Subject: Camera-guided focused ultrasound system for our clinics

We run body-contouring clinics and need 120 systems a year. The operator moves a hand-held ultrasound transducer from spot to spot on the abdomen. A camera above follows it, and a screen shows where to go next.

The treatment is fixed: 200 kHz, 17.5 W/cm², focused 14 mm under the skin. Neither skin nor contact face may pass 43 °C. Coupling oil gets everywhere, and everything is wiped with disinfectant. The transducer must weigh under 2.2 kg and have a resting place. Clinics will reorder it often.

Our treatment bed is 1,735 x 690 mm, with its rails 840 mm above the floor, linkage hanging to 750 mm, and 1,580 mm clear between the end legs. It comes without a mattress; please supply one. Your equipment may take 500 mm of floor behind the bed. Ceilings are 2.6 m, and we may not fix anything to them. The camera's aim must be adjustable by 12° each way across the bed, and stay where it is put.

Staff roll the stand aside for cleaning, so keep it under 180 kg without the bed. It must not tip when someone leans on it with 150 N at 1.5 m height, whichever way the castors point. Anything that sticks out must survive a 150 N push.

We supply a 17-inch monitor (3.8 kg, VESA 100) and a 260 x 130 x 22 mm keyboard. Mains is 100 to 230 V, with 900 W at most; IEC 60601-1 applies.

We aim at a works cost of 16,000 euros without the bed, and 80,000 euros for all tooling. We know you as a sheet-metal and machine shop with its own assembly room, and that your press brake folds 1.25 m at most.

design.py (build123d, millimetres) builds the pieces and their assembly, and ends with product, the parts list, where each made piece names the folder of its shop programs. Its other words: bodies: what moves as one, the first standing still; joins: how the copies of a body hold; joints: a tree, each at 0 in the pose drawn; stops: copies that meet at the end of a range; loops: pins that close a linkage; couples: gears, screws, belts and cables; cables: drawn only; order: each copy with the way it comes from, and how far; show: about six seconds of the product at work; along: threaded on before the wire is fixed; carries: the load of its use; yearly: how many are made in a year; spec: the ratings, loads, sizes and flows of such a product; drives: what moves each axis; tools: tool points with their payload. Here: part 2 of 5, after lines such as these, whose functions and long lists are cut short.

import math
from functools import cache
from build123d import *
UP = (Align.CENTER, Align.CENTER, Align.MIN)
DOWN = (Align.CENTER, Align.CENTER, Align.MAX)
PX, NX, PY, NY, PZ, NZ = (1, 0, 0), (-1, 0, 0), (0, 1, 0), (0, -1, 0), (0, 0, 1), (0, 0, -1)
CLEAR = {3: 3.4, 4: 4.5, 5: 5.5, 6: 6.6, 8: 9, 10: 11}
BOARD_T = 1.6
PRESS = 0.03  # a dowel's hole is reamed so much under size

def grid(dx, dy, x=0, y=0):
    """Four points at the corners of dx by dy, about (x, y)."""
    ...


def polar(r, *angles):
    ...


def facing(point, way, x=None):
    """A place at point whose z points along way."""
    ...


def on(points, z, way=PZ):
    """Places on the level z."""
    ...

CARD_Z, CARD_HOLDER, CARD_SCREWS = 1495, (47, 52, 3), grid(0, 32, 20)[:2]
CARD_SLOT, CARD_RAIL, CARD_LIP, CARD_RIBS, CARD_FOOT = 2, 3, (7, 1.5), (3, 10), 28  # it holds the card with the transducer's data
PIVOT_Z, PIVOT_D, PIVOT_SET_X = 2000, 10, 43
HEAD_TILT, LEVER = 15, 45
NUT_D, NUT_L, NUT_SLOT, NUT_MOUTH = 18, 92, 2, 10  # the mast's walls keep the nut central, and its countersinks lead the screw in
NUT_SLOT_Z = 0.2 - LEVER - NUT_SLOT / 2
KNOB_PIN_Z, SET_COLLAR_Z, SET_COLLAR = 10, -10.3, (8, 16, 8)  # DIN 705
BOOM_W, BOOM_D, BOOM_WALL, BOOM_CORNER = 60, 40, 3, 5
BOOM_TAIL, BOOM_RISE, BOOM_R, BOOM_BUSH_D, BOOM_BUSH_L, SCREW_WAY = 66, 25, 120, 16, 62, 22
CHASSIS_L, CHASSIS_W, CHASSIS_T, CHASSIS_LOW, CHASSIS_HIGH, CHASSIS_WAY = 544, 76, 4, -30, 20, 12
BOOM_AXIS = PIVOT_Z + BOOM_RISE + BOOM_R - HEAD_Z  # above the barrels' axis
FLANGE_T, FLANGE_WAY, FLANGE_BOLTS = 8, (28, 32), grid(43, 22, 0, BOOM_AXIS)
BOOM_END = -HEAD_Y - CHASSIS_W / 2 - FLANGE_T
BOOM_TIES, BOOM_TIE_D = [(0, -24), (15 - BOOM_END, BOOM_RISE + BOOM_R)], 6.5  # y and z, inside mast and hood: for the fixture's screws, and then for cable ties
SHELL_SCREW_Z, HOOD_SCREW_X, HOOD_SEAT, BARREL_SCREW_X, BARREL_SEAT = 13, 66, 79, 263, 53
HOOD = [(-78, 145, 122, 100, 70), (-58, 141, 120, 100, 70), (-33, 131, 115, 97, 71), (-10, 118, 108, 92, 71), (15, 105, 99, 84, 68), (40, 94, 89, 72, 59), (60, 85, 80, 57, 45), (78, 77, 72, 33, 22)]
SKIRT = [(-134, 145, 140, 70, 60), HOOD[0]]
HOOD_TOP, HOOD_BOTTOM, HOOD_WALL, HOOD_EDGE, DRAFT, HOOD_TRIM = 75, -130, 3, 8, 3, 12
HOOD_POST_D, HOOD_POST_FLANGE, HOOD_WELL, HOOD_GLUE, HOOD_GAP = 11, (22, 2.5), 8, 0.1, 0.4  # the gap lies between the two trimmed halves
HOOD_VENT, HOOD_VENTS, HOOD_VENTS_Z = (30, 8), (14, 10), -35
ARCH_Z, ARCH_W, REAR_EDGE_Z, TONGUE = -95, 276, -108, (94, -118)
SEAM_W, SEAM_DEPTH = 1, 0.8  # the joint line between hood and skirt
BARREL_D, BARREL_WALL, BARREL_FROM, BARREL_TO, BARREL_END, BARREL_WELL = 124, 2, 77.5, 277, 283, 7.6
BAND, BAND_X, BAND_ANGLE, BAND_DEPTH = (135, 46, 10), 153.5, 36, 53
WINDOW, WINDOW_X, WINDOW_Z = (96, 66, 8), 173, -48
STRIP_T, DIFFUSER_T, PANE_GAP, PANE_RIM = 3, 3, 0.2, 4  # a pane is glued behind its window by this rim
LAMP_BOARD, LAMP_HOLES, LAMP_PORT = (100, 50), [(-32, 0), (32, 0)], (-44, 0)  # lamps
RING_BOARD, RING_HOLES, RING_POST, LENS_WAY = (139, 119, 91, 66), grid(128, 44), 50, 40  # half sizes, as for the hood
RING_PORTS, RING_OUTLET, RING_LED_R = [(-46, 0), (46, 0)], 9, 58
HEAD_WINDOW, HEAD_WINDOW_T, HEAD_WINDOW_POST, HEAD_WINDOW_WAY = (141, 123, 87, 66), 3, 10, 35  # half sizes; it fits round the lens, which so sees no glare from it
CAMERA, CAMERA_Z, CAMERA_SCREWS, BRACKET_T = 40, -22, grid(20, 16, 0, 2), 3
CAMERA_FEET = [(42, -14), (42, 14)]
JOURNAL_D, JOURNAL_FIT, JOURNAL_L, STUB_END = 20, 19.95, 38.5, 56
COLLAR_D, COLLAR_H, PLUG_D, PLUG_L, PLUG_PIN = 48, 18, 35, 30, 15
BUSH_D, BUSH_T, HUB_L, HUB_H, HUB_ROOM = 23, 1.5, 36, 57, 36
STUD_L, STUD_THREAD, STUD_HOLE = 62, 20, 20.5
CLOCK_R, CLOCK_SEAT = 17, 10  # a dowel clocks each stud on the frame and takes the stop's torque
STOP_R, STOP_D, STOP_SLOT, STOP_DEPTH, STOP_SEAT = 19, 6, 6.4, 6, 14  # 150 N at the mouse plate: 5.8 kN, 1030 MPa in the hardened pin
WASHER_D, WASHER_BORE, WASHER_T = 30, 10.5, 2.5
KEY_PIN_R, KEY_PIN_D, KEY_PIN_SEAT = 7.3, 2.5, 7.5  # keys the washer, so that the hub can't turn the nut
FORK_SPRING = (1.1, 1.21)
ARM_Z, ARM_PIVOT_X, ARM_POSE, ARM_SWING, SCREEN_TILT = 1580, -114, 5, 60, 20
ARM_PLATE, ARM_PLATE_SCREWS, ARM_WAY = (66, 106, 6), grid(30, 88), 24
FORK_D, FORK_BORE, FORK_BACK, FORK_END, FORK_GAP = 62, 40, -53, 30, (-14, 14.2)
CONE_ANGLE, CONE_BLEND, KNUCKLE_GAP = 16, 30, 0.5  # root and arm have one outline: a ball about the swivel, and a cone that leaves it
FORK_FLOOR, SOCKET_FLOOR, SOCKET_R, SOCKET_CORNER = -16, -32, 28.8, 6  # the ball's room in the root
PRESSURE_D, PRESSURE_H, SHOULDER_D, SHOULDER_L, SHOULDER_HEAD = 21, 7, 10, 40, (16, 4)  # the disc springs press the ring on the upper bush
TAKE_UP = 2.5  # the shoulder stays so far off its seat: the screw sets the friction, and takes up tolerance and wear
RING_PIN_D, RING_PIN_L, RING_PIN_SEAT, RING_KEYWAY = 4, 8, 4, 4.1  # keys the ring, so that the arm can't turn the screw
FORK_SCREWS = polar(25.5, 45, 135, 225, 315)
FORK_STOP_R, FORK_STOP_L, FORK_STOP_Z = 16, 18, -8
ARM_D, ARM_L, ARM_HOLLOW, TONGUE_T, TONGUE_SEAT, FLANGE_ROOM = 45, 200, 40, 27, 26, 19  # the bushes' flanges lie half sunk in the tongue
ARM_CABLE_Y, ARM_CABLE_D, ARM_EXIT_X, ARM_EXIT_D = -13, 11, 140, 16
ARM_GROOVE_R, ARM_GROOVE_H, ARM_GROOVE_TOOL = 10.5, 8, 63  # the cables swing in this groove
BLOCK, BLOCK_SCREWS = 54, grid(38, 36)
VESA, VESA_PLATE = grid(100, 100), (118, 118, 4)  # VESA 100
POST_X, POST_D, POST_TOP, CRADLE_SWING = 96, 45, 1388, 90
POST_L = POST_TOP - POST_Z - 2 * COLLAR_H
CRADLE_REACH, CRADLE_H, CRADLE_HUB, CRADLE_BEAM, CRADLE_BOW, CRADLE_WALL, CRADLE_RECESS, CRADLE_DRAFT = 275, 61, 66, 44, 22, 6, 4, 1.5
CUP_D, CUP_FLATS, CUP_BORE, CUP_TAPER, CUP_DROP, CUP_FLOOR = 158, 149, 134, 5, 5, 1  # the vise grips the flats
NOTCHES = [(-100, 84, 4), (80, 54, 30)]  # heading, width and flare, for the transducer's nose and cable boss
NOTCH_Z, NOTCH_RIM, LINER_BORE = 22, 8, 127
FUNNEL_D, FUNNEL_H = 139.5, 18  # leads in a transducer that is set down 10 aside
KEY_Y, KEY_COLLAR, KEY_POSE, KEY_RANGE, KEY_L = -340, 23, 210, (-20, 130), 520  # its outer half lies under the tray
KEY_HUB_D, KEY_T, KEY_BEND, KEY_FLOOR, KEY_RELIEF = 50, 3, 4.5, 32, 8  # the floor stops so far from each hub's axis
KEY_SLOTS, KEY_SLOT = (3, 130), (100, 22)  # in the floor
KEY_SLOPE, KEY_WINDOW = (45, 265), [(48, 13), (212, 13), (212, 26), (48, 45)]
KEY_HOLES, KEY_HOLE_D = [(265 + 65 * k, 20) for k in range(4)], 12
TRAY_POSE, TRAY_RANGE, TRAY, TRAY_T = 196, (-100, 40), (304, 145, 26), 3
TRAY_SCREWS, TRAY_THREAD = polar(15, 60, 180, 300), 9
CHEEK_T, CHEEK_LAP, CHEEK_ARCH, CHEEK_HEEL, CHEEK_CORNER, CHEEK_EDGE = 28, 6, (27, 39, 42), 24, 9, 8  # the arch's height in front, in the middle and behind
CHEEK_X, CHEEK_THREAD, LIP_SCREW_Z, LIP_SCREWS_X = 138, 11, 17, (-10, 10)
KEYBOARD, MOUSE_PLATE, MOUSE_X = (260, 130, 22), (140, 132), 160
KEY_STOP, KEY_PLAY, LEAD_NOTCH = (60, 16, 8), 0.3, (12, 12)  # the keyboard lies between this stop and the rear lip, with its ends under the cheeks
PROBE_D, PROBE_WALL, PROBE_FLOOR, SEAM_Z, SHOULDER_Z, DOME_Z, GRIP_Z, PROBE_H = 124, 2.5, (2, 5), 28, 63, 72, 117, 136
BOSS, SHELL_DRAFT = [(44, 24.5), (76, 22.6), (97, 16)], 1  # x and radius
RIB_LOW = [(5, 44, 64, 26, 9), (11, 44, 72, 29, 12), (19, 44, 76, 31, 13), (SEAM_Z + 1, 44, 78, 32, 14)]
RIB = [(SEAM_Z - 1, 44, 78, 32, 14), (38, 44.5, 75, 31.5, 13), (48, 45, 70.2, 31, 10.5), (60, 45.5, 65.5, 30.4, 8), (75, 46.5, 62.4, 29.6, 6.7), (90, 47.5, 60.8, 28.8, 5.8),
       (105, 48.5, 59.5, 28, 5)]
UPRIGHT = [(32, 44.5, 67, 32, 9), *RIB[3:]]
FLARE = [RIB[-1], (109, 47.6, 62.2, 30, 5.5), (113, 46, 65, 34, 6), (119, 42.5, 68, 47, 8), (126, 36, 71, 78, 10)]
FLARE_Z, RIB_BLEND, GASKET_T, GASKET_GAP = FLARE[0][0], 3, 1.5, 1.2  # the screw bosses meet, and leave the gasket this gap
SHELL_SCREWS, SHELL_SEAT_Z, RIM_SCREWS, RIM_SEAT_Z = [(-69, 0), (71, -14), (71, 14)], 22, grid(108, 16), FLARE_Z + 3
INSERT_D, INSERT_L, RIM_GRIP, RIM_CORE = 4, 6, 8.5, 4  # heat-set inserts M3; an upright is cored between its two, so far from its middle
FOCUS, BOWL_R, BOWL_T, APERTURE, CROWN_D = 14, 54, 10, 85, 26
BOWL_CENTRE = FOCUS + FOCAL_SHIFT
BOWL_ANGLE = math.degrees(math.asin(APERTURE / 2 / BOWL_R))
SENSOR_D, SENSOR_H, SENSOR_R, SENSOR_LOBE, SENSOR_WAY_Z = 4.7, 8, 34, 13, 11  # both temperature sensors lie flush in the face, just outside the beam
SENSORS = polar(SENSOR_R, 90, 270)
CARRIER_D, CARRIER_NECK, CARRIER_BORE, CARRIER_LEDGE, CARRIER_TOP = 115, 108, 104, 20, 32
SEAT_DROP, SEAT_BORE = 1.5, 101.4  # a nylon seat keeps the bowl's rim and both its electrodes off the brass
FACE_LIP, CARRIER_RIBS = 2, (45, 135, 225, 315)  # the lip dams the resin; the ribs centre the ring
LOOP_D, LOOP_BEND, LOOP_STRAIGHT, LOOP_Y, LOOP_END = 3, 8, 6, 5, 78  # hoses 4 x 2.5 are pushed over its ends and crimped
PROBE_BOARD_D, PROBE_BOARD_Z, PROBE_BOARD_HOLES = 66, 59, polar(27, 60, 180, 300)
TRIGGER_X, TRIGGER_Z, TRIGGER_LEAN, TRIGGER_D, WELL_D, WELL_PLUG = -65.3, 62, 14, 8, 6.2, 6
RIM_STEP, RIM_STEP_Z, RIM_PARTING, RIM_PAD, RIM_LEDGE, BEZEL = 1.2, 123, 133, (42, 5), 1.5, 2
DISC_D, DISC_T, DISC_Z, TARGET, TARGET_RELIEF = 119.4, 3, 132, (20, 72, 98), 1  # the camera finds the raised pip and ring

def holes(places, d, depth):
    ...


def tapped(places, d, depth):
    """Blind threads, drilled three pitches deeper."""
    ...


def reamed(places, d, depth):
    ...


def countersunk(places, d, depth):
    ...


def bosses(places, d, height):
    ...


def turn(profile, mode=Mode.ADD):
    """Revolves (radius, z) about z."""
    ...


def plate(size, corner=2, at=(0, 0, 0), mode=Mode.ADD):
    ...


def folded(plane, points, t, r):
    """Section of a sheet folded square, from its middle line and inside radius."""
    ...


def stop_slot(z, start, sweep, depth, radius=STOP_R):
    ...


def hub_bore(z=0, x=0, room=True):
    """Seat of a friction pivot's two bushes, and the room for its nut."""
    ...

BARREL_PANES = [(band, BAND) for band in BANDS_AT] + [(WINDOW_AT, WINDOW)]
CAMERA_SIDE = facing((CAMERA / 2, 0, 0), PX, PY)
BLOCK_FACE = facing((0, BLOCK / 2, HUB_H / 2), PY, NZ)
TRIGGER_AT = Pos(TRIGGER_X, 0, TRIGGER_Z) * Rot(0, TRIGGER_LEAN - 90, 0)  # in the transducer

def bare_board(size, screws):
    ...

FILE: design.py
def make_card_holder():
    """Its foot lies on z = 0, and it faces -x. The card slides in from above, behind the lips, and bears on three ribs."""
    (length, height, t), (lip, lip_t) = CARD_HOLDER, CARD_LIP
    face = Plane((0, 0, length / 2), NZ, NX)
    with BuildPart() as holder:
        with BuildSketch(face.offset(-t)):
            RectangleRounded(length, height, 4)
        extrude(amount=t + CARD_SLOT + lip_t)
        for margin, start, depth in ((CARD_RAIL, 0, CARD_SLOT), (lip, CARD_SLOT, lip_t)):
            with BuildSketch(face.offset(start)):
                with Locations((0, -2 * margin)):
                    RectangleRounded(length - 2 * margin, height + 2 * margin, margin / 2)
            extrude(amount=depth, mode=Mode.SUBTRACT)
        with BuildSketch(face):
            with GridLocations(0, CARD_RIBS[1], 1, CARD_RIBS[0]):
                SlotOverall(length - 2 * lip - 6, 3)
        extrude(amount=CARD_SLOT - 0.8, taper=30)
        with BuildSketch(face):  # thumb notch
            with Locations((0, -height / 2 - 6)):
                Circle(12)
        extrude(amount=-t, mode=Mode.SUBTRACT)
        plate((CARD_FOOT, height - 8, t), 2, (CARD_FOOT / 2, 0, 0))
        with BuildSketch(Plane.XZ):  # gusset
            Polygon((t, t), (CARD_FOOT - 4, t), (t, length / 2), align=None)
        extrude(amount=t / 2, both=True)
        holes(on(CARD_SCREWS, t), CLEAR[3], t)
    return holder.part


# z = 0 is the collar's thrust face; the knob goes on the stub above it
LEAD_SCREW = [(0, 17), (3.5, 17), (3.99, 16.5), (3.99, 3), (7.7, 3), (8, 2.7), (8, 0), (4, 0), (4, -75), (3, -76), (0, -76)]
LEAD_PINS = [facing((4, 0, z), PX) for z in (KNOB_PIN_Z, SET_COLLAR_Z)]
LEAD_THREAD = (-76, -24)


def make_lead_screw():
    with BuildPart() as screw:
        turn(LEAD_SCREW)
        holes([pin * Pos(0, 0, 1) for pin in LEAD_PINS], 3, 10)
    return screw.part


def sleeve(bore, d, length):
    """Profile of a chamfered bar or bush about z = 0."""
    return [(bore / 2, length / 2), (d / 2 - 0.5, length / 2), (d / 2, length / 2 - 0.5), (d / 2, 0.5 - length / 2), (d / 2 - 0.5, -length / 2), (bore / 2, -length / 2)]


TILT_NUT = sleeve(0, NUT_D - 0.08, NUT_L)
NUT_MOUTHS = [facing((s * NUT_D / 2, 0, 0), (s, 0, 0)) for s in (1, -1)]
BOOM_BUSH = sleeve(PIVOT_D + 0.03, BOOM_BUSH_D - 0.06, BOOM_BUSH_L)  # bonded, so that its bore keeps its size


def make_tilt_nut():
    with BuildPart() as nut:
        turn(TILT_NUT)
        holes(NUT_MOUTHS[:1], 8, NUT_D)
        with Locations(*NUT_MOUTHS):
            Cone(4, NUT_MOUTH / 2, NUT_MOUTH / 2 - 4, align=DOWN, mode=Mode.SUBTRACT)
    return nut.part


def make_boom_bush():
    with BuildPart() as bush:
        turn(BOOM_BUSH)
    return bush.part


def make_boom():
    """The origin lies on the pivot."""
    top = BOOM_RISE + BOOM_R
    with BuildPart() as boom:
        with BuildLine(Plane.YZ):
            FilletPolyline((0, -BOOM_TAIL), (0, top), (-BOOM_END, top), radius=BOOM_R)
        with BuildSketch(Plane.XY.offset(-BOOM_TAIL)):
            RectangleRounded(BOOM_W, BOOM_D, BOOM_CORNER)
            RectangleRounded(BOOM_W - 2 * BOOM_WALL, BOOM_D - 2 * BOOM_WALL, BOOM_CORNER - BOOM_WALL, mode=Mode.SUBTRACT)
        sweep()
        holes([facing((BOOM_W / 2, 0, 0), PX)], BOOM_BUSH_D, BOOM_W)
        holes([facing((BOOM_W / 2, *p), PX) for p in BOOM_TIES], BOOM_TIE_D, BOOM_W)
        with BuildSketch(Plane.YZ):  # the tilt nut rides here
            with Locations((0, NUT_SLOT_Z)):
                SlotCenterToCenter(NUT_SLOT, NUT_D, 90)
        extrude(amount=BOOM_W, both=True, mode=Mode.SUBTRACT)
        holes([facing((0, BOOM_D / 2, -LEVER - 1.5), PY)], SCREW_WAY, BOOM_D)
    return boom.part


def make_boom_flange():
    with BuildPart() as flange:
        plate((BOOM_W, BOOM_D, FLANGE_T), BOOM_CORNER, (0, BOOM_AXIS, 0))
        plate((*FLANGE_WAY, FLANGE_T), 4, (0, BOOM_AXIS, 0), Mode.SUBTRACT)
        holes(on(FLANGE_BOLTS, FLANGE_T), 5, FLANGE_T)
    return flange.part


# ---- Head

def shell_screws(xs, y):
    return [facing((x, s * y, SHELL_SCREW_Z), (0, s, 0)) for x in xs for s in (-1, 1)]


def make_head_chassis():
    y, low = (CHASSIS_W - CHASSIS_T) / 2, CHASSIS_LOW + CHASSIS_T / 2
    web = CHASSIS_LOW + CHASSIS_T
    with BuildPart() as chassis:
        extrude(folded(Plane.YZ, [(-y, CHASSIS_HIGH), (-y, low), (y, low), (y, CHASSIS_HIGH)], CHASSIS_T, CHASSIS_T), CHASSIS_L / 2, both=True)
        with BuildSketch(Plane.XZ.offset(CHASSIS_T - CHASSIS_W / 2)):  # ears for the boom, and a gap for its cables
            with Locations((0, BOOM_AXIS)):
                RectangleRounded(BOOM_W, BOOM_D, BOOM_CORNER)
        extrude(amount=CHASSIS_T, dir=PY)
        with BuildSketch(Plane.XZ):
            with Locations((0, BOOM_AXIS + BOOM_D / 2)):
                RectangleRounded(FLANGE_WAY[0], BOOM_D + FLANGE_WAY[1], 4)
        extrude(amount=CHASSIS_W, dir=PY, mode=Mode.SUBTRACT)
        holes([facing((x, CHASSIS_W / 2, z), PY) for x, z in FLANGE_BOLTS], CLEAR[5], CHASSIS_T)
        holes([facing((x, -CHASSIS_W / 2, z), NY) for x, z in FLANGE_BOLTS if z < CHASSIS_HIGH], 10, CHASSIS_T)  # the key reaches the lower bolts
        holes(shell_screws([s * x for s in (-1, 1) for x in (HOOD_SCREW_X, BARREL_SCREW_X)], CHASSIS_W / 2), 4, CHASSIS_T)
        holes(on([(0, 0)], web), LENS_WAY - 4, CHASSIS_T)
        holes(on(RING_PORTS[:1], web), CHASSIS_WAY, CHASSIS_T)
        holes(on(CAMERA_FEET, web), CLEAR[3], CHASSIS_T)
        holes(on(RING_HOLES, web), 3, CHASSIS_T)
        holes(on([(s * WINDOW_X + x, y) for s in (-1, 1) for x, y in LAMP_HOLES], web), CLEAR[3], CHASSIS_T)
    return chassis.part


def make_camera_bracket():
    x, z = (CAMERA + BRACKET_T) / 2, CHASSIS_LOW + CHASSIS_T + BRACKET_T / 2
    with BuildPart() as bracket:
        extrude(folded(Plane.XZ, [(x, CAMERA_Z + CAMERA), (x, z), (50, z)], BRACKET_T, BRACKET_T), 22, both=True)
        holes([CAMERA_SIDE * Pos(*p, BRACKET_T) for p in CAMERA_SCREWS], CLEAR[3], BRACKET_T)
        holes(on(CAMERA_FEET, z + BRACKET_T / 2), 3, BRACKET_T)
    return bracket.part


def make_lamp_board():
    with BuildPart() as board:
        bare_board(LAMP_BOARD, LAMP_HOLES)
    return board.part


def hood_floor(sizes, t, screw, lens):
    """A plate that fills the hood's section."""
    wide, front, deep, side = sizes
    with BuildSketch(mode=Mode.PRIVATE) as outline:
        Polygon((-front, -deep), (front, -deep), (wide, -side), (wide, side), (front, deep), (-front, deep), (-wide, side), (-wide, -side), align=None)
    extrude(outline.sketch, t)
    holes(on(RING_HOLES, t), screw, t)
    holes(on([(0, 0)], t), lens, t)


def make_ring_board():
    with BuildPart() as board:
        hood_floor(RING_BOARD, BOARD_T, 3.2, LENS_WAY)
    return board.part


def make_head_window():
    """It shuts the hood from below, and can be wiped."""
    with BuildPart() as window:
        hood_floor(HEAD_WINDOW, HEAD_WINDOW_T, 3.8, HEAD_WINDOW_WAY)
    return window.part


def hood_section(rows, k, inset):
    """The corners of half a section, each wall set in square to its slope."""
    lean = math.tan(math.radians(DRAFT))

    def corners(z, wide, front, deep, side):
        return [Vector(wide + lean * (side + HOOD_TRIM), HOOD_TRIM, z), Vector(wide, -side, z), Vector(front, -deep, z), Vector(0, -deep, z)]

    here, low, high = (corners(*rows[min(max(j, 0), len(rows) - 1)]) for j in (k, k - 1, k + 1))
    walls = []
    for j in range(3):
        outward = (here[j + 1] - here[j]).normalized().rotate(Axis.Z, 90)
        rise = high[j] + high[j + 1] - low[j] - low[j + 1]
        walls.append(Axis(here[j] - outward * inset * math.hypot(1, rise.dot(outward) / rise.Z), here[j + 1] - here[j]))
    right = [walls[0].intersect(Plane.XZ.offset(-HOOD_TRIM)), walls[0].intersect(walls[1]), walls[1].intersect(walls[2])]
    return [(p.X, p.Y) for p in right[::-1]] + [(-p.X, p.Y) for p in right]


@cache
def hood_form(inset=0):
    """Half of the hood before it is trimmed at the parting and below; with an inset, the room in it."""
    mitre = inset * math.tan(math.atan2(HOOD[0][3] - SKIRT[0][3], HOOD[0][0] - SKIRT[0][0]) / 2)  # where hood and skirt meet
    with BuildPart() as form:
        for rows in (HOOD, SKIRT):
            for k, row in enumerate(rows):
                with BuildSketch(Plane.XY.offset(row[0] + mitre * (row == HOOD[0]))):
                    Polygon(*hood_section(*((HOOD, 0) if row == HOOD[0] else (rows, k)), inset), align=None)
            loft()
        split(bisect_by=Plane((0, 0, HOOD_TOP - inset), PX, (0, -math.tan(math.radians(DRAFT)), 1)), keep=Keep.BOTTOM)
        fillet(form.edges().filter_by(lambda edge: edge.center().Y < HOOD_TRIM - 1 and edge.center().Z > SKIRT[0][0] + 1), HOOD_EDGE - inset)
    return form.part


HOOD_SCREWS = [facing((x, 0, SHELL_SCREW_Z), NY, PX) for x in (-HOOD_SCREW_X, HOOD_SCREW_X)]
HOOD_DEEP, BARREL_SEAT_D = HOOD[0][3], BARREL_D + 0.8


def hood_openings(rear):
    """Seen along y: the arch in front; behind, the lower edge with its tongue, and, the boom's opening and the vents."""
    low, x = HOOD_BOTTOM - 20, ARCH_W / 2
    with BuildSketch(Plane.XZ, mode=Mode.PRIVATE) as openings:
        if rear:
            Polygon((-x, low), (x, low), (x, HOOD_BOTTOM - 5), (x - 20, REAR_EDGE_Z), (20 - x, REAR_EDGE_Z), (-x, HOOD_BOTTOM - 5), align=None)
            with Locations((0, TONGUE[1])):
                Rectangle(TONGUE[0], 20, align=(Align.CENTER, Align.MIN), mode=Mode.SUBTRACT)
            fillet(openings.vertices().group_by(Axis.Y)[-1], 7)
            with Locations((0, BOOM_AXIS)):
                RectangleRounded(BOOM_W + 4, BOOM_D + 4, BOOM_CORNER + 2)
            with Locations((0, HOOD_VENTS_Z)):
                with GridLocations(HOOD_VENTS[0], 0, HOOD_VENTS[1], 1):
                    SlotOverall(*HOOD_VENT, 90)
        else:
            with BuildLine():
                ThreePointArc((-x, HOOD_BOTTOM - 1), (0, ARCH_Z), (x, HOOD_BOTTOM - 1))
                Polyline((x, HOOD_BOTTOM - 1), (x, low), (-x, low), (-x, HOOD_BOTTOM - 1))
            make_face()
    return openings.sketch


def hood_seam():
    """What stands inside the joint line."""
    with BuildSketch(Plane.XY.offset(HOOD[0][0]), mode=Mode.PRIVATE) as section:
        Polygon(*hood_section(HOOD, 0, SEAM_DEPTH), align=None)
        fillet(section.vertices().filter_by_position(Axis.Y, -HOOD_DEEP, 0), HOOD_EDGE - SEAM_DEPTH)
    return section.sketch


def hood_half(rear):
    with BuildPart() as seam:
        with Locations((0, 0, HOOD[0][0])):
            Box(CHASSIS_L, 3 * HOOD_DEEP, SEAM_W)
        extrude(hood_seam(), SEAM_W, both=True, mode=Mode.SUBTRACT)
    with BuildPart() as half:
        add(hood_form())
        split(bisect_by=Plane.XZ.offset(HOOD_GAP / 2), keep=Keep.TOP)
        split(bisect_by=Plane.XY.offset(HOOD_BOTTOM), keep=Keep.TOP)
        add(hood_form(HOOD_WALL), mode=Mode.SUBTRACT)
        holes([facing((s * BARREL_TO, 0, 0), (s, 0, 0), PY) for s in (-1, 1)], BARREL_SEAT_D, BARREL_TO - BARREL_FROM + 1)
        holes([p * Pos(0, 0, HOOD_DEEP) for p in HOOD_SCREWS], HOOD_POST_D + 0.5, HOOD_DEEP)
        extrude(hood_openings(rear), HOOD_DEEP + 1, dir=NY, mode=Mode.SUBTRACT)
        add(seam.part, mode=Mode.SUBTRACT)
    return half.part


def make_front_hood():
    return hood_half(False)


def make_rear_hood():
    return hood_half(True)


def make_hood_post():
    """It stands on the chassis, is glued into the hood's wall by its flange, and has the screw's well; the hood is alike all along x here."""
    seat = facing((0, -CHASSIS_W / 2, SHELL_SCREW_Z), NY, PX)
    with BuildPart() as flange:
        bosses([seat], HOOD_POST_FLANGE[0], HOOD_DEEP)
        with Locations((0, HOOD_GLUE, 0)):
            add(hood_form(HOOD_WALL), mode=Mode.INTERSECT)
        with Locations((0, HOOD_GLUE + HOOD_POST_FLANGE[1], 0)):
            add(hood_form(HOOD_WALL), mode=Mode.SUBTRACT)
    with BuildPart() as post:
        bosses([seat], HOOD_POST_D, HOOD_DEEP)
        add(hood_form(), mode=Mode.INTERSECT)
        add(flange.part)
        holes([seat * Pos(0, 0, HOOD_DEEP)], CLEAR[4], HOOD_DEEP)
        holes([seat * Pos(0, 0, HOOD_DEEP)], HOOD_WELL, HOOD_DEEP + CHASSIS_W / 2 - HOOD_SEAT)
    return post.part


def make_barrel():
    with BuildPart() as barrel:
        with BuildSketch(Plane.YZ.offset(BARREL_FROM)):
            Circle(BARREL_D / 2)
            Circle(BARREL_D / 2 - BARREL_WALL, mode=Mode.SUBTRACT)
        extrude(amount=BARREL_TO - BARREL_FROM)
        for place, size in BARREL_PANES:
            with BuildSketch(Plane(place)):
                RectangleRounded(*size)
            extrude(amount=BARREL_D / 4, mode=Mode.SUBTRACT)
        holes(shell_screws([BARREL_SCREW_X], BARREL_D / 2), BARREL_WELL, 6)  # the screws pass through these
    return barrel.part


def cap_dome(inset=0.0):
    r, rise = BARREL_D / 2 - inset, BARREL_END - BARREL_TO
    with BuildPart() as dome:
        with BuildSketch(Plane.XZ) as section:
            with BuildLine():
                Polyline((0, rise - 2.5 * bool(inset)), (0, -bool(inset)), (r, -bool(inset)), (r - 0.1, 4 - 2.5 * bool(inset)))
                TangentArc((0, rise - 2.5 * bool(inset)), (r - 0.1, 4 - 2.5 * bool(inset)), tangent=(1, 0))
            make_face()
            fillet(section.vertices().group_by(Axis.Y)[1], 1 if inset else 3)
        revolve(axis=Axis.Z)
    return dome.part


CAP_SCREWS = [facing((-SHELL_SCREW_Z, s * BARREL_SEAT, BARREL_SCREW_X - BARREL_TO), (0, s, 0)) for s in (-1, 1)]


def make_barrel_cap():
    """z = 0 meets the barrel's end; two hollow lugs stand between the chassis and the barrel's wall."""
    plug = BARREL_D / 2 - BARREL_WALL - 0.2
    with BuildPart() as cap:
        add(cap_dome())
        turn([(0, 0), (plug, 0), (plug, -4.5), (plug - 0.5, -5), (0, -5)])
        turn([(0, 0), (plug - 2, 0), (plug - 2, -5), (0, -5)], Mode.SUBTRACT)
        add(cap_dome(BARREL_D / 2 - plug + 2.05), mode=Mode.SUBTRACT)
        lugs = [(-SHELL_SCREW_Z, s * (CHASSIS_W / 2 + BARREL_SEAT) / 2) for s in (-1, 1)]
        for wall, top, mode in ((0, 3, Mode.ADD), (2.4, 2, Mode.SUBTRACT)):
            with BuildSketch(Plane.XY.offset(top)):
                with Locations(*lugs):
                    RectangleRounded(13 - 2 * wall, BARREL_SEAT - CHASSIS_W / 2 - 2 * wall - 0.1, 3 - wall)
            extrude(amount=top + BARREL_TO - BARREL_SCREW_X + 7, dir=NZ, mode=mode)
        holes(CAP_SCREWS, CLEAR[4], BARREL_SEAT - CHASSIS_W / 2)
    return cap.part


PANE_R = BARREL_D / 2 - BARREL_WALL - PANE_GAP


def pane(size, depth, t):
    """A dish of opal acrylic: z = 0 is its flat floor, so deep from the barrel's axis, and its rim follows the tube."""
    length, width, corner = size
    with BuildPart() as dish:
        plate((length + 2 * PANE_RIM, width + 2 * PANE_RIM, PANE_R - depth + t + 1), corner + PANE_RIM, (0, 0, -t))
        with Locations(facing((0, 0, -depth), PX, NZ)):
            Cylinder(PANE_R, 2 * length, mode=Mode.INTERSECT)
        plate((length, width, PANE_R), corner, mode=Mode.SUBTRACT)
    return dish.part


def make_light_strip():
    return pane(BAND, BAND_DEPTH, STRIP_T)


def make_diffuser():
    return pane(WINDOW, -WINDOW_Z, DIFFUSER_T)


# ---- Spindles: z = 0 is the collar's thrust face

JOURNAL = [(0, STUB_END), (4, STUB_END), (5, STUB_END - 1), (5, JOURNAL_L), (9, JOURNAL_L), (JOURNAL_FIT / 2, JOURNAL_L - 1), (JOURNAL_FIT / 2, 0)]
STUB_THREAD = (STUB_END, JOURNAL_L + 3.5)


def collar(height):
    return [(COLLAR_D / 2 - 0.5, 0), (COLLAR_D / 2, -0.5), (COLLAR_D / 2, 0.5 - height), (COLLAR_D / 2 - 0.5, -height)]


def shank(d, start, length, way=-1):
    end = start + way * length
    return [(d / 2, start), (d / 2, end - way * 1.5), (d / 2 - 1.5, end), (0, end)]


PLUG_FIT = PLUG_D - 0.2  # bonded, then pinned
PLUG_SPINDLE = JOURNAL + collar(COLLAR_H) + shank(PLUG_FIT, -COLLAR_H, PLUG_L)
STUD_SPINDLE = JOURNAL + collar(KEY_COLLAR) + shank(STUD_THREAD, -KEY_COLLAR, STUD_L)
TRAY_SPINDLE = JOURNAL + collar(COLLAR_H) + [(0, -COLLAR_H)]
POST_FOOT = shank(PLUG_FIT, 0, PLUG_L, 1)[::-1] + collar(COLLAR_H) + shank(STUD_THREAD, -COLLAR_H, STUD_L)
STUD_CLOCK, FOOT_CLOCK = on(polar(CLOCK_R, 90 - KEY_POSE), -KEY_COLLAR, NZ), on([(0, -CLOCK_R)], -COLLAR_H, NZ)


def spindle(profile):
    turn(profile)
    reamed(on([(STOP_R, 0)], 0), STOP_D - PRESS, STOP_SEAT)
    reamed(on([(KEY_PIN_R, 0)], JOURNAL_L), KEY_PIN_D - PRESS / 2, KEY_PIN_SEAT)


def make_thrust_washer():
    with BuildPart() as washer:
        with BuildSketch():
            Circle(WASHER_D / 2)
            Circle(WASHER_BORE / 2, mode=Mode.SUBTRACT)
            SlotCenterPoint((KEY_PIN_R / 2, 0), (KEY_PIN_R + 0.3, 0), KEY_PIN_D + 0.4, mode=Mode.SUBTRACT)
        extrude(amount=WASHER_T)
    return washer.part


def make_plug_spindle():
    with BuildPart() as part:
        spindle(PLUG_SPINDLE)
        holes([facing((0, PLUG_D / 2, -COLLAR_H - PLUG_PIN), PY)], 5, PLUG_D)
    return part.part


def make_stud_spindle():
    with BuildPart() as part:
        spindle(STUD_SPINDLE)
        holes(STUD_CLOCK, STOP_D + 0.2, CLOCK_SEAT + 1)
    return part.part


def make_tray_spindle():
    with BuildPart() as part:
        spindle(TRAY_SPINDLE)
        tapped(on(TRAY_SCREWS, -COLLAR_H, NZ), 4, TRAY_THREAD)
    return part.part


def make_post_foot():
    with BuildPart() as part:
        turn(POST_FOOT)
        holes(FOOT_CLOCK, STOP_D + 0.2, CLOCK_SEAT + 1)
        holes([facing((0, PLUG_D / 2, PLUG_PIN), PY)], 5, PLUG_D)
    return part.part


# ---- Monitor arm

def make_arm_plate():
    with BuildPart() as seat:
        plate(ARM_PLATE, 6)
        countersunk(on(ARM_PLATE_SCREWS, ARM_PLATE[2]) + on(FORK_SCREWS, 0, NZ), 5, ARM_PLATE[2])
        holes(on([(0, 0)], ARM_PLATE[2]), ARM_WAY, ARM_PLATE[2])
    return seat.part


def on_ball(angle):
    """x and radius on the knuckle's ball, so far from the arm's axis."""
    return polar(FORK_D / 2, angle)[0]


def on_cone(x):
    return x, (FORK_D / 2 - x * math.sin(math.radians(CONE_ANGLE))) / math.cos(math.radians(CONE_ANGLE))


CONE_START = on_ball(90 - CONE_ANGLE)
CONE_X = CONE_START[0] + (CONE_START[1] - ARM_D / 2) / math.tan(math.radians(CONE_ANGLE))
BLEND_RUN = CONE_BLEND * math.tan(math.radians(CONE_ANGLE / 2))
BLEND = [on_cone(CONE_X - BLEND_RUN * math.cos(math.radians(CONE_ANGLE))), (CONE_X + BLEND_RUN, ARM_D / 2)]
FORK_SEAT = PRESSURE_H - FORK_GAP[0]
FORK_HEAD_Z = FORK_SEAT + sum(FORK_SPRING)
FORK_THREAD_Z = FORK_HEAD_Z - SHOULDER_L - TAKE_UP
RING_PIN_AT = facing((RING_PIN_SEAT - PRESSURE_D / 2, 0, 0), NX)
RING_KEYWAY_END = RING_PIN_SEAT - RING_PIN_L - PRESSURE_D / 2 - 0.5


def fork_blank():
    r = FORK_D / 2
    with BuildPart() as blank:
        with BuildSketch():
            with BuildLine():
                Polyline(CONE_START, on_cone(FORK_END), (FORK_END, 0), (FORK_BACK, 0), (FORK_BACK, r - 0.5), (FORK_BACK + 0.5, r), (0, r))
                RadiusArc((0, r), CONE_START, r)
            make_face()
        revolve(axis=Axis.X)
    return blank.part.rotate(Axis.X, 45)


def fork_socket():
    with BuildSketch(Plane.YZ.offset(SOCKET_FLOOR), mode=Mode.PRIVATE) as room:
        Circle(SOCKET_R)
        with Locations((0, sum(FORK_GAP) / 2)):
            Rectangle(FORK_D, FORK_GAP[1] - FORK_GAP[0], mode=Mode.INTERSECT)
        fillet(room.vertices().filter_by(lambda v: abs(v.Y) > 1), SOCKET_CORNER + 0.1)
    return room.sketch


def keyway(clear=0):
    with BuildSketch(mode=Mode.PRIVATE) as slot:
        SlotCenterPoint((RING_KEYWAY_END / 2, 0), (RING_KEYWAY_END, 0), RING_KEYWAY - clear)
    return slot.sketch


def make_monitor_fork():
    """The origin lies on the swivel's axis; x points away from the mast."""
    with BuildPart() as fork:
        add(fork_blank())
        holes([facing((FORK_BACK, 0, 0), NX)], FORK_BORE, SOCKET_FLOOR + 2 - FORK_BACK)
        with BuildSketch():  # the lugs are round about the axis
            with Locations((FORK_END / 2, 0)):
                Rectangle(FORK_D, FORK_D, align=(Align.MIN, Align.CENTER))
            Circle(FORK_END - 0.2, mode=Mode.SUBTRACT)
        extrude(amount=FORK_D, both=True, mode=Mode.SUBTRACT)
        with Locations((FORK_FLOOR, 0, FORK_GAP[0])):
            Box(FORK_D, 2 * FORK_D, FORK_GAP[1] - FORK_GAP[0], align=(Align.MIN, Align.CENTER, Align.MIN), mode=Mode.SUBTRACT)
        extrude(fork_socket(), FORK_FLOOR - SOCKET_FLOOR, dir=PX, mode=Mode.SUBTRACT)
        top = on([(0, 0)], FORK_D / 2 + 1)
        holes(top, PRESSURE_D, FORK_D / 2)
        extrude(keyway(), FORK_D, mode=Mode.SUBTRACT)
        holes(top, SHOULDER_D, FORK_D / 2 + 1 - FORK_THREAD_Z)
        holes(top, 8, FORK_D + 2)
        holes(on([(FORK_STOP_R, 0)], 0), STOP_D - PRESS, FORK_D)
        tapped([facing((FORK_BACK, y, z), NX) for y, z in FORK_SCREWS], 5, 12)
    return fork.part


def make_fork_cap():
    """It hides the shoulder screw and follows the root's outline; a bead of silicone holds it."""
    head, high = SHOULDER_HEAD
    with BuildPart() as cap:
        with BuildSketch(Plane.XY.offset(FORK_HEAD_Z + 0.5)):
            Circle(PRESSURE_D / 2 - 0.1)
            add(keyway(0.4))
        extrude(amount=FORK_D)
        add(fork_blank(), mode=Mode.INTERSECT)
        holes(on([(0, 0)], FORK_HEAD_Z + high + 0.4), head + 1.5, 2 * high)
    return cap.part


PRESSURE_RING = sleeve(SHOULDER_D, PRESSURE_D - 0.06, PRESSURE_H)


def make_pressure_ring():
    with BuildPart() as ring:
        turn(PRESSURE_RING)
        holes([facing((-PRESSURE_D / 2, 0, 0), NX)], RING_PIN_D - PRESS, PRESSURE_D / 2)
    return ring.part

def make_monitor_arm():
    r, ball = ARM_D / 2, FORK_D / 2
    with BuildPart() as blank:
        with BuildSketch():
            with BuildLine():
                RadiusArc((-ball, 0), CONE_START, ball)
                Line(CONE_START, BLEND[0])
                RadiusArc(*BLEND, -CONE_BLEND)
                Polyline(BLEND[1], (ARM_L - 0.5, r), (ARM_L, r - 0.5), (ARM_L, PLUG_D / 2), (ARM_HOLLOW, PLUG_D / 2), (ARM_HOLLOW, 0), (-ball, 0))
            make_face()
        revolve(axis=Axis.X)
    faces = on([(0, 0)], TONGUE_T / 2) + on([(0, 0)], -TONGUE_T / 2, NZ)
    with BuildPart() as arm:
        add(blank.part.rotate(Axis.X, 90))
        with Locations(*faces):  # the tongue is a slice of the ball, and fills the fork
            Cylinder(FORK_END + KNUCKLE_GAP - 0.2, ARM_D, align=UP, mode=Mode.SUBTRACT)
        holes(faces, FLANGE_ROOM, (TONGUE_T - TONGUE_SEAT) / 2)
        holes(faces[:1], 12, TONGUE_T)
        stop_slot(-TONGUE_T / 2, -ARM_SWING, 2 * ARM_SWING, STOP_DEPTH, FORK_STOP_R)
        with Locations((-ARM_GROOVE_R - ARM_GROOVE_TOOL / 2, 0, 0)):
            Cylinder(ARM_GROOVE_TOOL / 2, ARM_GROOVE_H, mode=Mode.SUBTRACT)
        holes([facing((-ball, ARM_CABLE_Y, 0), NX)], ARM_CABLE_D, ball + ARM_HOLLOW)
        with Locations(facing((ARM_HOLLOW, ARM_CABLE_Y, 0), PX)):  # the drill's point runs out in the hollow's wall
            Cone(ARM_CABLE_D / 2, 0, 0.3 * ARM_CABLE_D, align=UP, mode=Mode.SUBTRACT)
        holes([facing((ARM_EXIT_X, -r, 0), NY)], ARM_EXIT_D, r)
        holes([facing((ARM_L - PLUG_PIN, r, 0), PY)], 5, ARM_D)
    return arm.part


def make_tilt_block():
    with BuildPart() as block:
        plate((BLOCK, BLOCK, HUB_H), 5)
        hub_bore()
        stop_slot(0, -SCREEN_TILT, 2 * SCREEN_TILT, STOP_DEPTH)
        tapped([BLOCK_FACE * Pos(*p) for p in BLOCK_SCREWS], 5, 10)
    return block.part


def make_monitor_plate():
    with BuildPart() as seat:
        plate(VESA_PLATE, 8)
        holes(on(VESA, VESA_PLATE[2]), CLEAR[4], VESA_PLATE[2])
        countersunk(on(BLOCK_SCREWS, VESA_PLATE[2]), 5, VESA_PLATE[2])
    return seat.part


# ---- Support arm

def make_post():
    with BuildPart() as post:
        Cylinder(POST_D / 2, POST_L, align=UP)
        Cylinder(PLUG_D / 2, POST_L, align=UP, mode=Mode.SUBTRACT)
        holes([facing((0, POST_D / 2, z), PY) for z in (PLUG_PIN, POST_L - PLUG_PIN)], 5, POST_D)
    return post.part


def notches(grow):
    """Gaps in the cup's wall, about the cup's axis."""
    with BuildPart() as gaps:
        for heading, width, flare in NOTCHES:
            way = (*polar(1, heading)[0], 0)
            with BuildSketch(Plane(origin=(0, 0, NOTCH_Z - grow), x_dir=(-way[1], way[0], 0), z_dir=way)) as gap:
                half = width / 2 + grow
                Polygon((-half, 0), (half, 0), (half + flare, 60), (-half - flare, 60), align=None)
                fillet(gap.vertices().group_by(Axis.Y)[0], 8 + grow)
            extrude(amount=CUP_D)
    return gaps.part


def cup_cone(d):
    """A cone of diameter d at z = 0 that widens upward."""
    lean = math.tan(math.radians(CUP_TAPER))
    return [(0, CUP_FLOOR), (d / 2 + lean * CUP_FLOOR, CUP_FLOOR), (d / 2 + lean * CRADLE_H, CRADLE_H), (0, CRADLE_H)]


def cup_plan(inset=0):
    with BuildSketch(mode=Mode.PRIVATE) as plan:
        Circle(CUP_D / 2 - inset)
        Rectangle(2 * CUP_D, CUP_FLATS - 2 * inset, mode=Mode.INTERSECT)
        fillet(plan.vertices().filter_by_position(Axis.X, -CUP_D / 4, CUP_D / 4), 40 - inset)
    return plan.sketch


def beam_spine():
    return Edge.make_three_point_arc((0, 0), (CRADLE_REACH / 2, CRADLE_BOW), (CRADLE_REACH, 0))


def beam_room():
    """The beam is hollow from below."""
    with BuildPart() as room:
        with BuildSketch():
            SlotArc(beam_spine().trim(0.16, 0.655), CRADLE_BEAM - 2 * CRADLE_WALL)
        extrude(amount=CRADLE_H - CRADLE_WALL, taper=CRADLE_DRAFT)
        fillet(room.edges().group_by(Axis.Z)[-1], 4)
    return room.part


@cache
def support_arm_body():
    """Parted at z = 0, the underside of the beam."""
    with BuildPart() as cup:
        turn(cup_cone(CUP_BORE))
        fillet(cup.edges().group_by(Axis.Z)[0], 3)
        add(notches(NOTCH_RIM))
    with BuildPart() as arm:
        with BuildSketch() as plan:
            SlotArc(beam_spine(), CRADLE_BEAM)
            Circle(CRADLE_HUB / 2)
            with Locations((CRADLE_REACH, 0)):
                add(cup_plan())
            fillet(plan.vertices().filter_by_position(Axis.X, 0, CRADLE_REACH - CUP_D / 3), 20)
        extrude(amount=CRADLE_H, taper=CRADLE_DRAFT)
        fillet(arm.edges().group_by(Axis.Z)[-1], 4)
        with BuildSketch(facing((CRADLE_REACH, 0, 0), NZ, PX)):
            add(cup_plan())
        extrude(amount=CUP_DROP, taper=15)
        with Locations((CRADLE_REACH, 0, 0)):
            add(cup.part, mode=Mode.SUBTRACT)
    return arm.part


def make_support_arm():
    with BuildPart() as arm:
        add(support_arm_body())
        add(beam_room(), mode=Mode.SUBTRACT)
        holes(on([(0, 0)], 0, NZ), COLLAR_D + 2, CRADLE_RECESS)
        hub_bore(CRADLE_RECESS)
        stop_slot(CRADLE_RECESS, -CRADLE_SWING, 2 * CRADLE_SWING, STOP_DEPTH)
    return arm.part


def make_cradle_liner():
    with BuildPart() as border:  # lines the notches out to the cup's face
        extrude(cup_plan(0.5), CRADLE_H - 2, taper=CRADLE_DRAFT)
        add(notches(NOTCH_RIM - 1), mode=Mode.INTERSECT)
    with BuildPart() as liner:
        turn(cup_cone(CUP_BORE - 2))
        chamfer(liner.edges().group_by(Axis.Z)[0], 2.5)
        add(border.part)
        turn([(0, NOTCH_Z), (LINER_BORE / 2, NOTCH_Z), (LINER_BORE / 2, CRADLE_H - FUNNEL_H), (FUNNEL_D / 2, CRADLE_H), (0, CRADLE_H)], Mode.SUBTRACT)
        holes(on([(0, 0)], CRADLE_H), LINER_BORE - 22, CRADLE_H - CUP_FLOOR - 3)  # the contact face hangs free
        add(notches(0), mode=Mode.SUBTRACT)
    return liner.part


# ---- Keyboard arm

TRAY_SLOT = (TRAY_POSE - KEY_POSE + TRAY_RANGE[0], TRAY_RANGE[1] - TRAY_RANGE[0])  # start and sweep


def make_keyboard_arm():
    """A channel, open at the top; its webs run on past the floor, and each is welded to each hub on both sides of the line where they touch."""
    t, y = KEY_T, (KEY_HUB_D + KEY_T) / 2
    with BuildPart() as arm:
        extrude(folded(Plane.YZ.offset(KEY_FLOOR), [(-y, HUB_L), (-y, t / 2), (y, t / 2), (y, HUB_L)], t, KEY_BEND), KEY_L - 2 * KEY_FLOOR)
        with BuildSketch(Plane.XZ.offset(y), Plane.XZ.offset(-y)):
            Polygon((0, KEY_RELIEF), (KEY_L, KEY_RELIEF), (KEY_L, HUB_L), (KEY_SLOPE[1], HUB_L), (KEY_SLOPE[0], HUB_H), (0, HUB_H), align=None)
        extrude(amount=t / 2, both=True)
        with BuildSketch(Plane.XZ) as windows:
            Polygon(*KEY_WINDOW, align=None)
            fillet(windows.vertices(), 6)
            with Locations(*KEY_HOLES):
                Circle(KEY_HOLE_D / 2)
        extrude(amount=KEY_HUB_D, both=True, mode=Mode.SUBTRACT)
        with BuildSketch():
            with Locations((KEY_L / 2, 0)):
                with GridLocations(KEY_SLOTS[1], 0, KEY_SLOTS[0], 1):
                    SlotOverall(*KEY_SLOT)
        extrude(amount=t, mode=Mode.SUBTRACT)
    return arm.part


def hub_blank(height):
    r = KEY_HUB_D / 2
    return [(0, height), (r - 0.5, height), (r, height - 0.5), (r, 0.5), (r - 0.5, 0), (0, 0)]


def make_root_hub():
    with BuildPart() as hub:
        turn(hub_blank(HUB_H))
        hub_bore()
        stop_slot(0, -KEY_RANGE[1], KEY_RANGE[1] - KEY_RANGE[0], STOP_DEPTH)
    return hub.part


def make_tray_hub():
    with BuildPart() as hub:
        turn(hub_blank(HUB_L))
        hub_bore(room=False)
        stop_slot(HUB_L - STOP_DEPTH, *TRAY_SLOT, STOP_DEPTH)
    return hub.part


CHEEK_SCREWS = [facing((x, y, LIP_SCREW_Z), (0, y, 0)) for x, y in grid(2 * CHEEK_X, TRAY[1])]
KEY_STOP_SCREWS = [facing((x, TRAY[1] / 2, LIP_SCREW_Z), PY) for x in LIP_SCREWS_X]
CHEEK_FROM, CHEEK_TO = TRAY[0] / 2 - CHEEK_T, TRAY[0] / 2


def make_keyboard_tray():
    """The origin lies on its pivot; +y is the operator's side."""
    length, width, lip = TRAY
    y = (width - TRAY_T) / 2
    with BuildPart() as tray:
        extrude(folded(Plane.YZ, [(-y, lip), (-y, TRAY_T / 2), (y, TRAY_T / 2), (y, lip)], TRAY_T, TRAY_T), length / 2, both=True)
        fillet(tray.edges().filter_by(Axis.Y).group_by(Axis.Z)[-1], 4)
        countersunk(on(TRAY_SCREWS, TRAY_T), 4, TRAY_T)
        holes(CHEEK_SCREWS + KEY_STOP_SCREWS, CLEAR[4], TRAY_T)
        with BuildSketch(Plane.XZ):  # for the keyboard's lead
            with Locations((0, lip)):
                SlotOverall(2 * LEAD_NOTCH[1], LEAD_NOTCH[0], 90)
        extrude(amount=width, mode=Mode.SUBTRACT)
    return tray.part


def cheek_outline():
    """An arch that rises from the front lip and rolls over behind."""
    y, (front, middle, rear) = TRAY[1] / 2 - TRAY_T, (TRAY_T + z for z in CHEEK_ARCH)
    with BuildSketch(Plane.YZ, mode=Mode.PRIVATE) as side:
        with BuildLine():
            Polyline((-y, rear), (-y, TRAY_T), (y, TRAY_T), (y, front))
            ThreePointArc((y, front), (0, middle), (-y, rear))
        make_face()
        heel, *corners = side.vertices().sort_by_distance((-y, rear))
        fillet(corners, CHEEK_CORNER)
        fillet(side.vertices().sort_by_distance(heel)[0], CHEEK_HEEL)
    return side.sketch


def cheek_taps(side):
    return [facing((side * CHEEK_X, s * (TRAY[1] / 2 - TRAY_T), LIP_SCREW_Z), (0, s, 0)) for s in (-1, 1)]


def tray_cheek(side):
    """In the tray's frame. Its rebate laps over the keyboard's end."""
    with BuildPart() as cheek:
        with Locations((CHEEK_FROM, 0, 0)):
            add(extrude(cheek_outline(), CHEEK_T, dir=PX, mode=Mode.PRIVATE))
        fillet(cheek.edges().group_by(Axis.X)[-1], CHEEK_EDGE)
        Box(2 * (CHEEK_FROM + CHEEK_LAP + KEY_PLAY), 2 * TRAY[1], TRAY_T + KEYBOARD[2] + KEY_PLAY, align=UP, mode=Mode.SUBTRACT)
        tapped(cheek_taps(1), 4, CHEEK_THREAD)
        if side < 0:
            mirror(about=Plane.YZ, mode=Mode.REPLACE)
    return cheek.part


def make_left_cheek():
    return tray_cheek(1)


def make_right_cheek():
    return tray_cheek(-1)


KEY_STOP_TAPS = on([(x, 0) for x in LIP_SCREWS_X], KEY_STOP[2])


def make_keyboard_stop():
    with BuildPart() as stop:
        plate(KEY_STOP, 3)
        holes(KEY_STOP_TAPS, 4, KEY_STOP[2])
    return stop.part


def make_mouse_plate():
    with BuildPart() as rest:
        plate((*MOUSE_PLATE, TRAY_T), 15)
    return rest.part


# ---- Transducer

LEAN = math.tan(math.radians(SHELL_DRAFT))


def drafted(places, d, height, mode=Mode.ADD, lean=LEAN):
    """Moulded bosses or wells, d across at their place and wider below it."""
    with Locations(*places):
        Cone(d / 2 + lean * height, d / 2, height, align=DOWN, mode=mode)


def probe_body(inset, floor):
    r = PROBE_D / 2 - inset
    foot, shoulder = (r - LEAN * (SEAM_Z - floor), floor), (r - 2 * LEAN * (SHOULDER_Z - SEAM_Z), SHOULDER_Z - inset)
    with BuildPart() as body:
        with BuildSketch(Plane.XZ) as section:
            with BuildLine():
                Polyline((0, DOME_Z - inset), (0, floor), foot, (r, SEAM_Z), shoulder)
                TangentArc((0, DOME_Z - inset), shoulder, tangent=(1, 0))
            make_face()
            fillet([section.vertices().sort_by_distance(p)[0] for p in (foot, shoulder)], 7 - inset)
        revolve(axis=Axis.Z)
    return body.part.rotate(Axis.Z, 60)


def boss_plan(inset):
    """Half of the cable boss."""
    rows = [(x, r - inset) for x, r in BOSS]
    with BuildSketch(mode=Mode.PRIVATE) as plan:
        with BuildLine():
            ThreePointArc(*rows)
            Polyline(rows[-1], (rows[-1][0], 0), (rows[0][0], 0), rows[0])
        make_face()
    return plan.sketch


def probe_boss(inset):
    with BuildPart() as boss:
        revolve(boss_plan(inset).rotate(Axis.X, 180), Axis.X)
        for way in (-1, 1):
            split(bisect_by=Plane((BOSS[-1][0] - inset - 0.01, 0, 0), PY, (1, 0, way * LEAN)), keep=Keep.BOTTOM)
    return Pos(0, 0, SEAM_Z) * boss.part


def rib(rows, side, inset=0):
    with BuildPart() as post:
        for z, inner, outer, wide, corner in rows:
            with BuildSketch(Plane.XY.offset(z)):
                with Locations((side * (inner + outer) / 2, 0)):
                    RectangleRounded(outer - inner - 2 * inset, wide - 2 * inset, corner - inset)
        loft()
    return post.part


@cache
def shell_form(upper, inset=0):
    """A shell as a solid, up to or down to the seam; with an inset, the room in it."""
    low, high = PROBE_FLOOR
    with BuildPart() as form:
        add(probe_body(inset, low + (high - low) * inset / PROBE_WALL))
        add(probe_boss(inset))
        split(bisect_by=Plane.XY.offset(SEAM_Z), keep=Keep.TOP if upper else Keep.BOTTOM)
        add([rib(RIB, -1, inset), rib(UPRIGHT, 1, inset)] if upper else Pos(0, 0, 0.8 * inset) * rib(RIB_LOW, -1, inset))
        if not inset:
            fillet(form.edges(Select.NEW).filter_by(lambda edge: abs(edge.center().Z - SEAM_Z) > 1), RIB_BLEND)
        elif upper:
            split(bisect_by=Plane.XY.offset(FLARE_Z - inset), keep=Keep.BOTTOM)
        split(bisect_by=Plane.XY.offset(SEAM_Z + (GASKET_GAP / 2 if upper else -GASKET_GAP / 2)), keep=Keep.TOP if upper else Keep.BOTTOM)
    return form.part


GLAND_SEAT, GLAND_HOLE = facing((BOSS[-1][0], 0, SEAM_Z), PX), 20.2  # gland M20


def shell_half(upper, boss):
    """The wall, and the screw bosses that stand on it."""
    with BuildPart() as posts:
        drafted(on(SHELL_SCREWS, SEAM_Z, NZ if upper else PZ), boss, SEAM_Z)
        with BuildPart(mode=Mode.INTERSECT):
            add(shell_form(upper, PROBE_WALL / 2))
            bosses(on(SHELL_SCREWS, SEAM_Z, PZ if upper else NZ), 2 * boss, GASKET_GAP / 2)
    with BuildPart() as half:
        add(shell_form(upper))
        add(shell_form(upper, PROBE_WALL), mode=Mode.SUBTRACT)
        add(posts.part)
        holes([GLAND_SEAT], GLAND_HOLE, 2 * PROBE_WALL)
    return half.part


def sensor_lobes():
    """Two tongues of the lower shell, which hold the temperature sensors in the face."""
    with BuildPart() as lobes:
        with BuildSketch():
            with PolarLocations(APERTURE / 2, 2, 90):
                SlotCenterToCenter(APERTURE - 2 * SENSOR_R, SENSOR_LOBE)
            Circle(APERTURE / 2 + FACE_LIP / 2, mode=Mode.INTERSECT)
        extrude(amount=PROBE_FLOOR[1], taper=SHELL_DRAFT)
    return lobes.part


def make_lower_shell():
    """No metal and no gap lies on the patient's side: the ring is bonded on the floor, and the resin fills the aperture."""
    low, high = PROBE_FLOOR
    r = APERTURE / 2
    with BuildPart() as ribs:
        with BuildSketch(Plane.XY.offset(high - 1)):
            with PolarLocations(CARRIER_D / 2 + 0.1, len(CARRIER_RIBS), CARRIER_RIBS[0]):
                Rectangle(2 * PROBE_WALL, 2, align=(Align.MIN, Align.CENTER))
        extrude(amount=CARRIER_LEDGE - high, taper=SHELL_DRAFT)
        add(shell_form(False, PROBE_WALL / 2), mode=Mode.INTERSECT)
    with BuildPart() as shell:
        add(shell_half(False, WELL_D + 3.2))
        turn([(0, 0), (r + FACE_LIP, 0), (r + FACE_LIP + low, low), (0, low)])
        drafted(on([(0, 0)], 0, NZ), APERTURE - 2 * LEAN * high, high, Mode.SUBTRACT)
        add([sensor_lobes(), ribs.part])
        holes(on(SENSORS, high), SENSOR_D + 0.3, high)
        holes(on(SHELL_SCREWS, SEAM_Z), 3.3, SEAM_Z)
        drafted(on(SHELL_SCREWS, SHELL_SEAT_Z), WELL_D, SHELL_SEAT_Z, Mode.SUBTRACT)
    return shell.part


def moulded_upper_shell():
    with BuildPart() as blocks:  # in the uprights' tops, for the rim's screws
        with BuildSketch(Plane.XY.offset(FLARE_Z - RIM_GRIP)):
            with GridLocations(2 * RIM_SCREWS[-1][0], 2 * RIM_CORE + 20, 2, 2):
                Rectangle(20, 20)
        extrude(amount=RIM_GRIP, taper=-SHELL_DRAFT)
        add(shell_form(True, PROBE_WALL / 2), mode=Mode.INTERSECT)
    with BuildPart() as shell:
        add([shell_half(True, 6), blocks.part])
        drafted(on(PROBE_BOARD_HOLES, PROBE_BOARD_Z + BOARD_T, NZ), 5, 8.5)
        holes(on(PROBE_BOARD_HOLES, PROBE_BOARD_Z + BOARD_T, NZ), 1.7, 7)
        drafted(on(SHELL_SCREWS, SEAM_Z + 14), 2.15, 14, Mode.SUBTRACT, 0.6 * LEAN)
        holes(on(RIM_SCREWS, FLARE_Z), INSERT_D, INSERT_L + 1)
    return shell.part


def make_upper_shell():
    with BuildPart() as shell:
        add(moulded_upper_shell())
        holes([TRIGGER_AT * Pos(0, 0, 1)], TRIGGER_D + 0.1, 3 * PROBE_WALL)
    return shell.part


def make_shell_gasket():
    """It follows the wall at the seam, and ends at the gland."""
    _, inner, outer, wide, corner = RIB[0]
    with BuildPart() as gasket:
        with BuildSketch():
            for inset, mode in ((0.1, Mode.ADD), (PROBE_WALL + 0.2, Mode.SUBTRACT)):
                with BuildSketch(mode=mode):
                    add([boss_plan(inset), boss_plan(inset).mirror(Plane.XZ)])
                    split(bisect_by=Plane.YZ.offset(BOSS[-1][0] - inset), keep=Keep.BOTTOM)
                    Circle(PROBE_D / 2 - inset)
                    with Locations((-(inner + outer) / 2, 0)):
                        RectangleRounded(outer - inner - 2 * inset, wide - 2 * inset, corner - inset)
            with Locations((BOSS[-1][0], 0)):
                Rectangle(4 * PROBE_WALL, GLAND_HOLE - 0.2, mode=Mode.SUBTRACT)
        extrude(amount=GASKET_T)
    return gasket.part


def rim_radius(z):
    return PROBE_D / 2 - LEAN * (RIM_PARTING - z)


def rim_dish(inset, wall):
    """The crowned pad, the lower wall that rises from it, and the two feet that flare into both; the rim's cone trims them."""
    (pad, crown), floor = RIM_PAD, GRIP_Z + inset
    with BuildPart() as dish:
        with BuildSketch(Plane.XZ) as section:
            with BuildLine():
                TangentArc((0, floor - crown), (pad, floor), tangent=(1, 0))
                Polyline((pad, floor), *wall, (PROBE_D, PROBE_H), (0, PROBE_H), (0, floor - crown))
            make_face()
            fillet(section.vertices().sort_by_distance(wall[0])[0], 3.5 - inset)
        revolve(axis=Axis.Z)
        add([Pos(0, 0, 0.8 * inset) * rib(FLARE, side, inset) for side in (-1, 1)])
        if not inset:
            fillet(dish.edges(Select.NEW).filter_by_position(Axis.Z, floor - 0.05, floor + 0.05).filter_by(GeomType.BSPLINE), RIB_BLEND)
    return dish.part


@cache
def rim_form():
    step = [(rim_radius(z) - RIM_STEP, z) for z in (GRIP_Z, RIM_STEP_Z)]
    with BuildPart() as form:
        turn([(0, FLARE_Z), (rim_radius(FLARE_Z), FLARE_Z), (PROBE_D / 2, RIM_PARTING), (PROBE_D / 2 - 0.1, PROBE_H), (0, PROBE_H)])
        fillet(form.edges().filter_by(GeomType.CIRCLE).sort_by(Axis.Z)[-1], BEZEL - 0.5)
        add(rim_dish(0, [*step, (step[1][0] + 2 * RIM_STEP, RIM_STEP_Z + 2 * RIM_STEP)]), mode=Mode.INTERSECT)
    return form.part


@cache
def rim_room():
    seat = PROBE_D / 2 - BEZEL
    with BuildPart() as room:
        turn([(0, RIM_SEAT_Z), *[(rim_radius(z) - BEZEL - RIM_LEDGE, z) for z in (RIM_SEAT_Z, DISC_Z)], (seat, DISC_Z), (seat + 0.1, PROBE_H), (0, PROBE_H)])
        add(rim_dish(PROBE_WALL, [(PROBE_D, GRIP_Z + PROBE_WALL)]), mode=Mode.INTERSECT)
        floor = room.edges().filter_by_position(Axis.Z, RIM_SEAT_Z + 4, GRIP_Z + PROBE_WALL + 0.1)
        fillet(floor.filter_by(lambda edge: math.hypot(*tuple(edge @ 0.5)[:2]) > rim_radius(RIM_SEAT_Z) - BEZEL - RIM_LEDGE and edge.geom_type != GeomType.LINE), PROBE_WALL / 2)
    return room.part


def make_top_rim():
    with BuildPart() as rim:
        add(rim_form())
        add(rim_room(), mode=Mode.SUBTRACT)
        holes(on(RIM_SCREWS, RIM_SEAT_Z), CLEAR[3], RIM_SEAT_Z - FLARE_Z)
    return rim.part


def make_target_disc():
    pip, inside, outside = TARGET
    with BuildPart() as disc:
        Cylinder(DISC_D / 2, DISC_T, align=UP)
        with BuildSketch(Plane.XY.offset(DISC_T)):
            Circle(outside / 2)
            Circle(inside / 2, mode=Mode.SUBTRACT)
            Circle(pip / 2)
        extrude(amount=TARGET_RELIEF)
    return disc.part


def bowl_point(radius, angle=BOWL_ANGLE):
    """Radius and height on a sphere about the bowl's centre of curvature."""
    return radius * math.sin(math.radians(angle)), radius * math.cos(math.radians(angle)) - BOWL_CENTRE


def rim_line(radius, drop=0):
    """A point of the cone on which the bowl's rim lies, or so much under it."""
    return radius, radius / math.tan(math.radians(BOWL_ANGLE)) - BOWL_CENTRE - drop


CARRIER = [(CARRIER_BORE / 2, CARRIER_TOP), (CARRIER_NECK / 2 - 0.5, CARRIER_TOP), (CARRIER_NECK / 2, CARRIER_TOP - 0.5), (CARRIER_NECK / 2, CARRIER_LEDGE), (CARRIER_D / 2, CARRIER_LEDGE),
           (CARRIER_D / 2, PROBE_FLOOR[1] + 3), (CARRIER_D / 2 - 3, PROBE_FLOOR[1]), (APERTURE / 2, PROBE_FLOOR[1]), rim_line(APERTURE / 2, SEAT_DROP), rim_line(CARRIER_BORE / 2, SEAT_DROP)]
SENSOR_WAYS, SENSOR_WAY_D = [facing((0, s * CARRIER_D / 2, SENSOR_WAY_Z), (0, s, 0)) for s in (-1, 1)], 2.5


def make_carrier_ring():
    """It carries the bowl's heat to the cooling loop, and no current."""
    with BuildPart() as ring:
        turn(CARRIER)
        holes(SENSOR_WAYS, SENSOR_WAY_D, (CARRIER_D - APERTURE) / 2 + 1)
    return ring.part


def make_bowl_seat():
    outside = CARRIER_BORE / 2 - 0.1
    with BuildPart() as seat:
        turn([rim_line(APERTURE / 2), rim_line(SEAT_BORE / 2), (SEAT_BORE / 2, CARRIER_TOP), (outside, CARRIER_TOP), rim_line(outside, SEAT_DROP), rim_line(APERTURE / 2, SEAT_DROP)])
    return seat.part


LOOP_R = (CARRIER_NECK + LOOP_D) / 2 + 0.1
LOOP_X = math.sqrt((LOOP_R + LOOP_BEND) ** 2 + LOOP_STRAIGHT**2 - (LOOP_Y + LOOP_BEND) ** 2)  # where the legs end
LOOP_GAP = math.degrees(math.atan2(LOOP_Y + LOOP_BEND, LOOP_X) + math.atan2(LOOP_STRAIGHT, LOOP_R + LOOP_BEND))


def make_cooling_loop():
    with BuildPart() as loop:
        with BuildLine() as path:
            piece = Line((LOOP_END, LOOP_Y), (LOOP_X, LOOP_Y))
            for radius, angle, straight in ((LOOP_BEND, LOOP_GAP - 90, LOOP_STRAIGHT), (LOOP_R, 360 - 2 * LOOP_GAP, LOOP_STRAIGHT), (LOOP_BEND, LOOP_GAP - 90, LOOP_END - LOOP_X)):
                bend = JernArc(piece @ 1, piece % 1, radius, angle)
                piece = Line(bend @ 1, bend @ 1 + (bend % 1) * straight)
        with BuildSketch(Plane(origin=(LOOP_END, LOOP_Y, 0), z_dir=NX)):
            Circle(LOOP_D / 2)
            Circle(LOOP_D / 2 - 0.5, mode=Mode.SUBTRACT)
        sweep(path=path.line)
    return loop.part
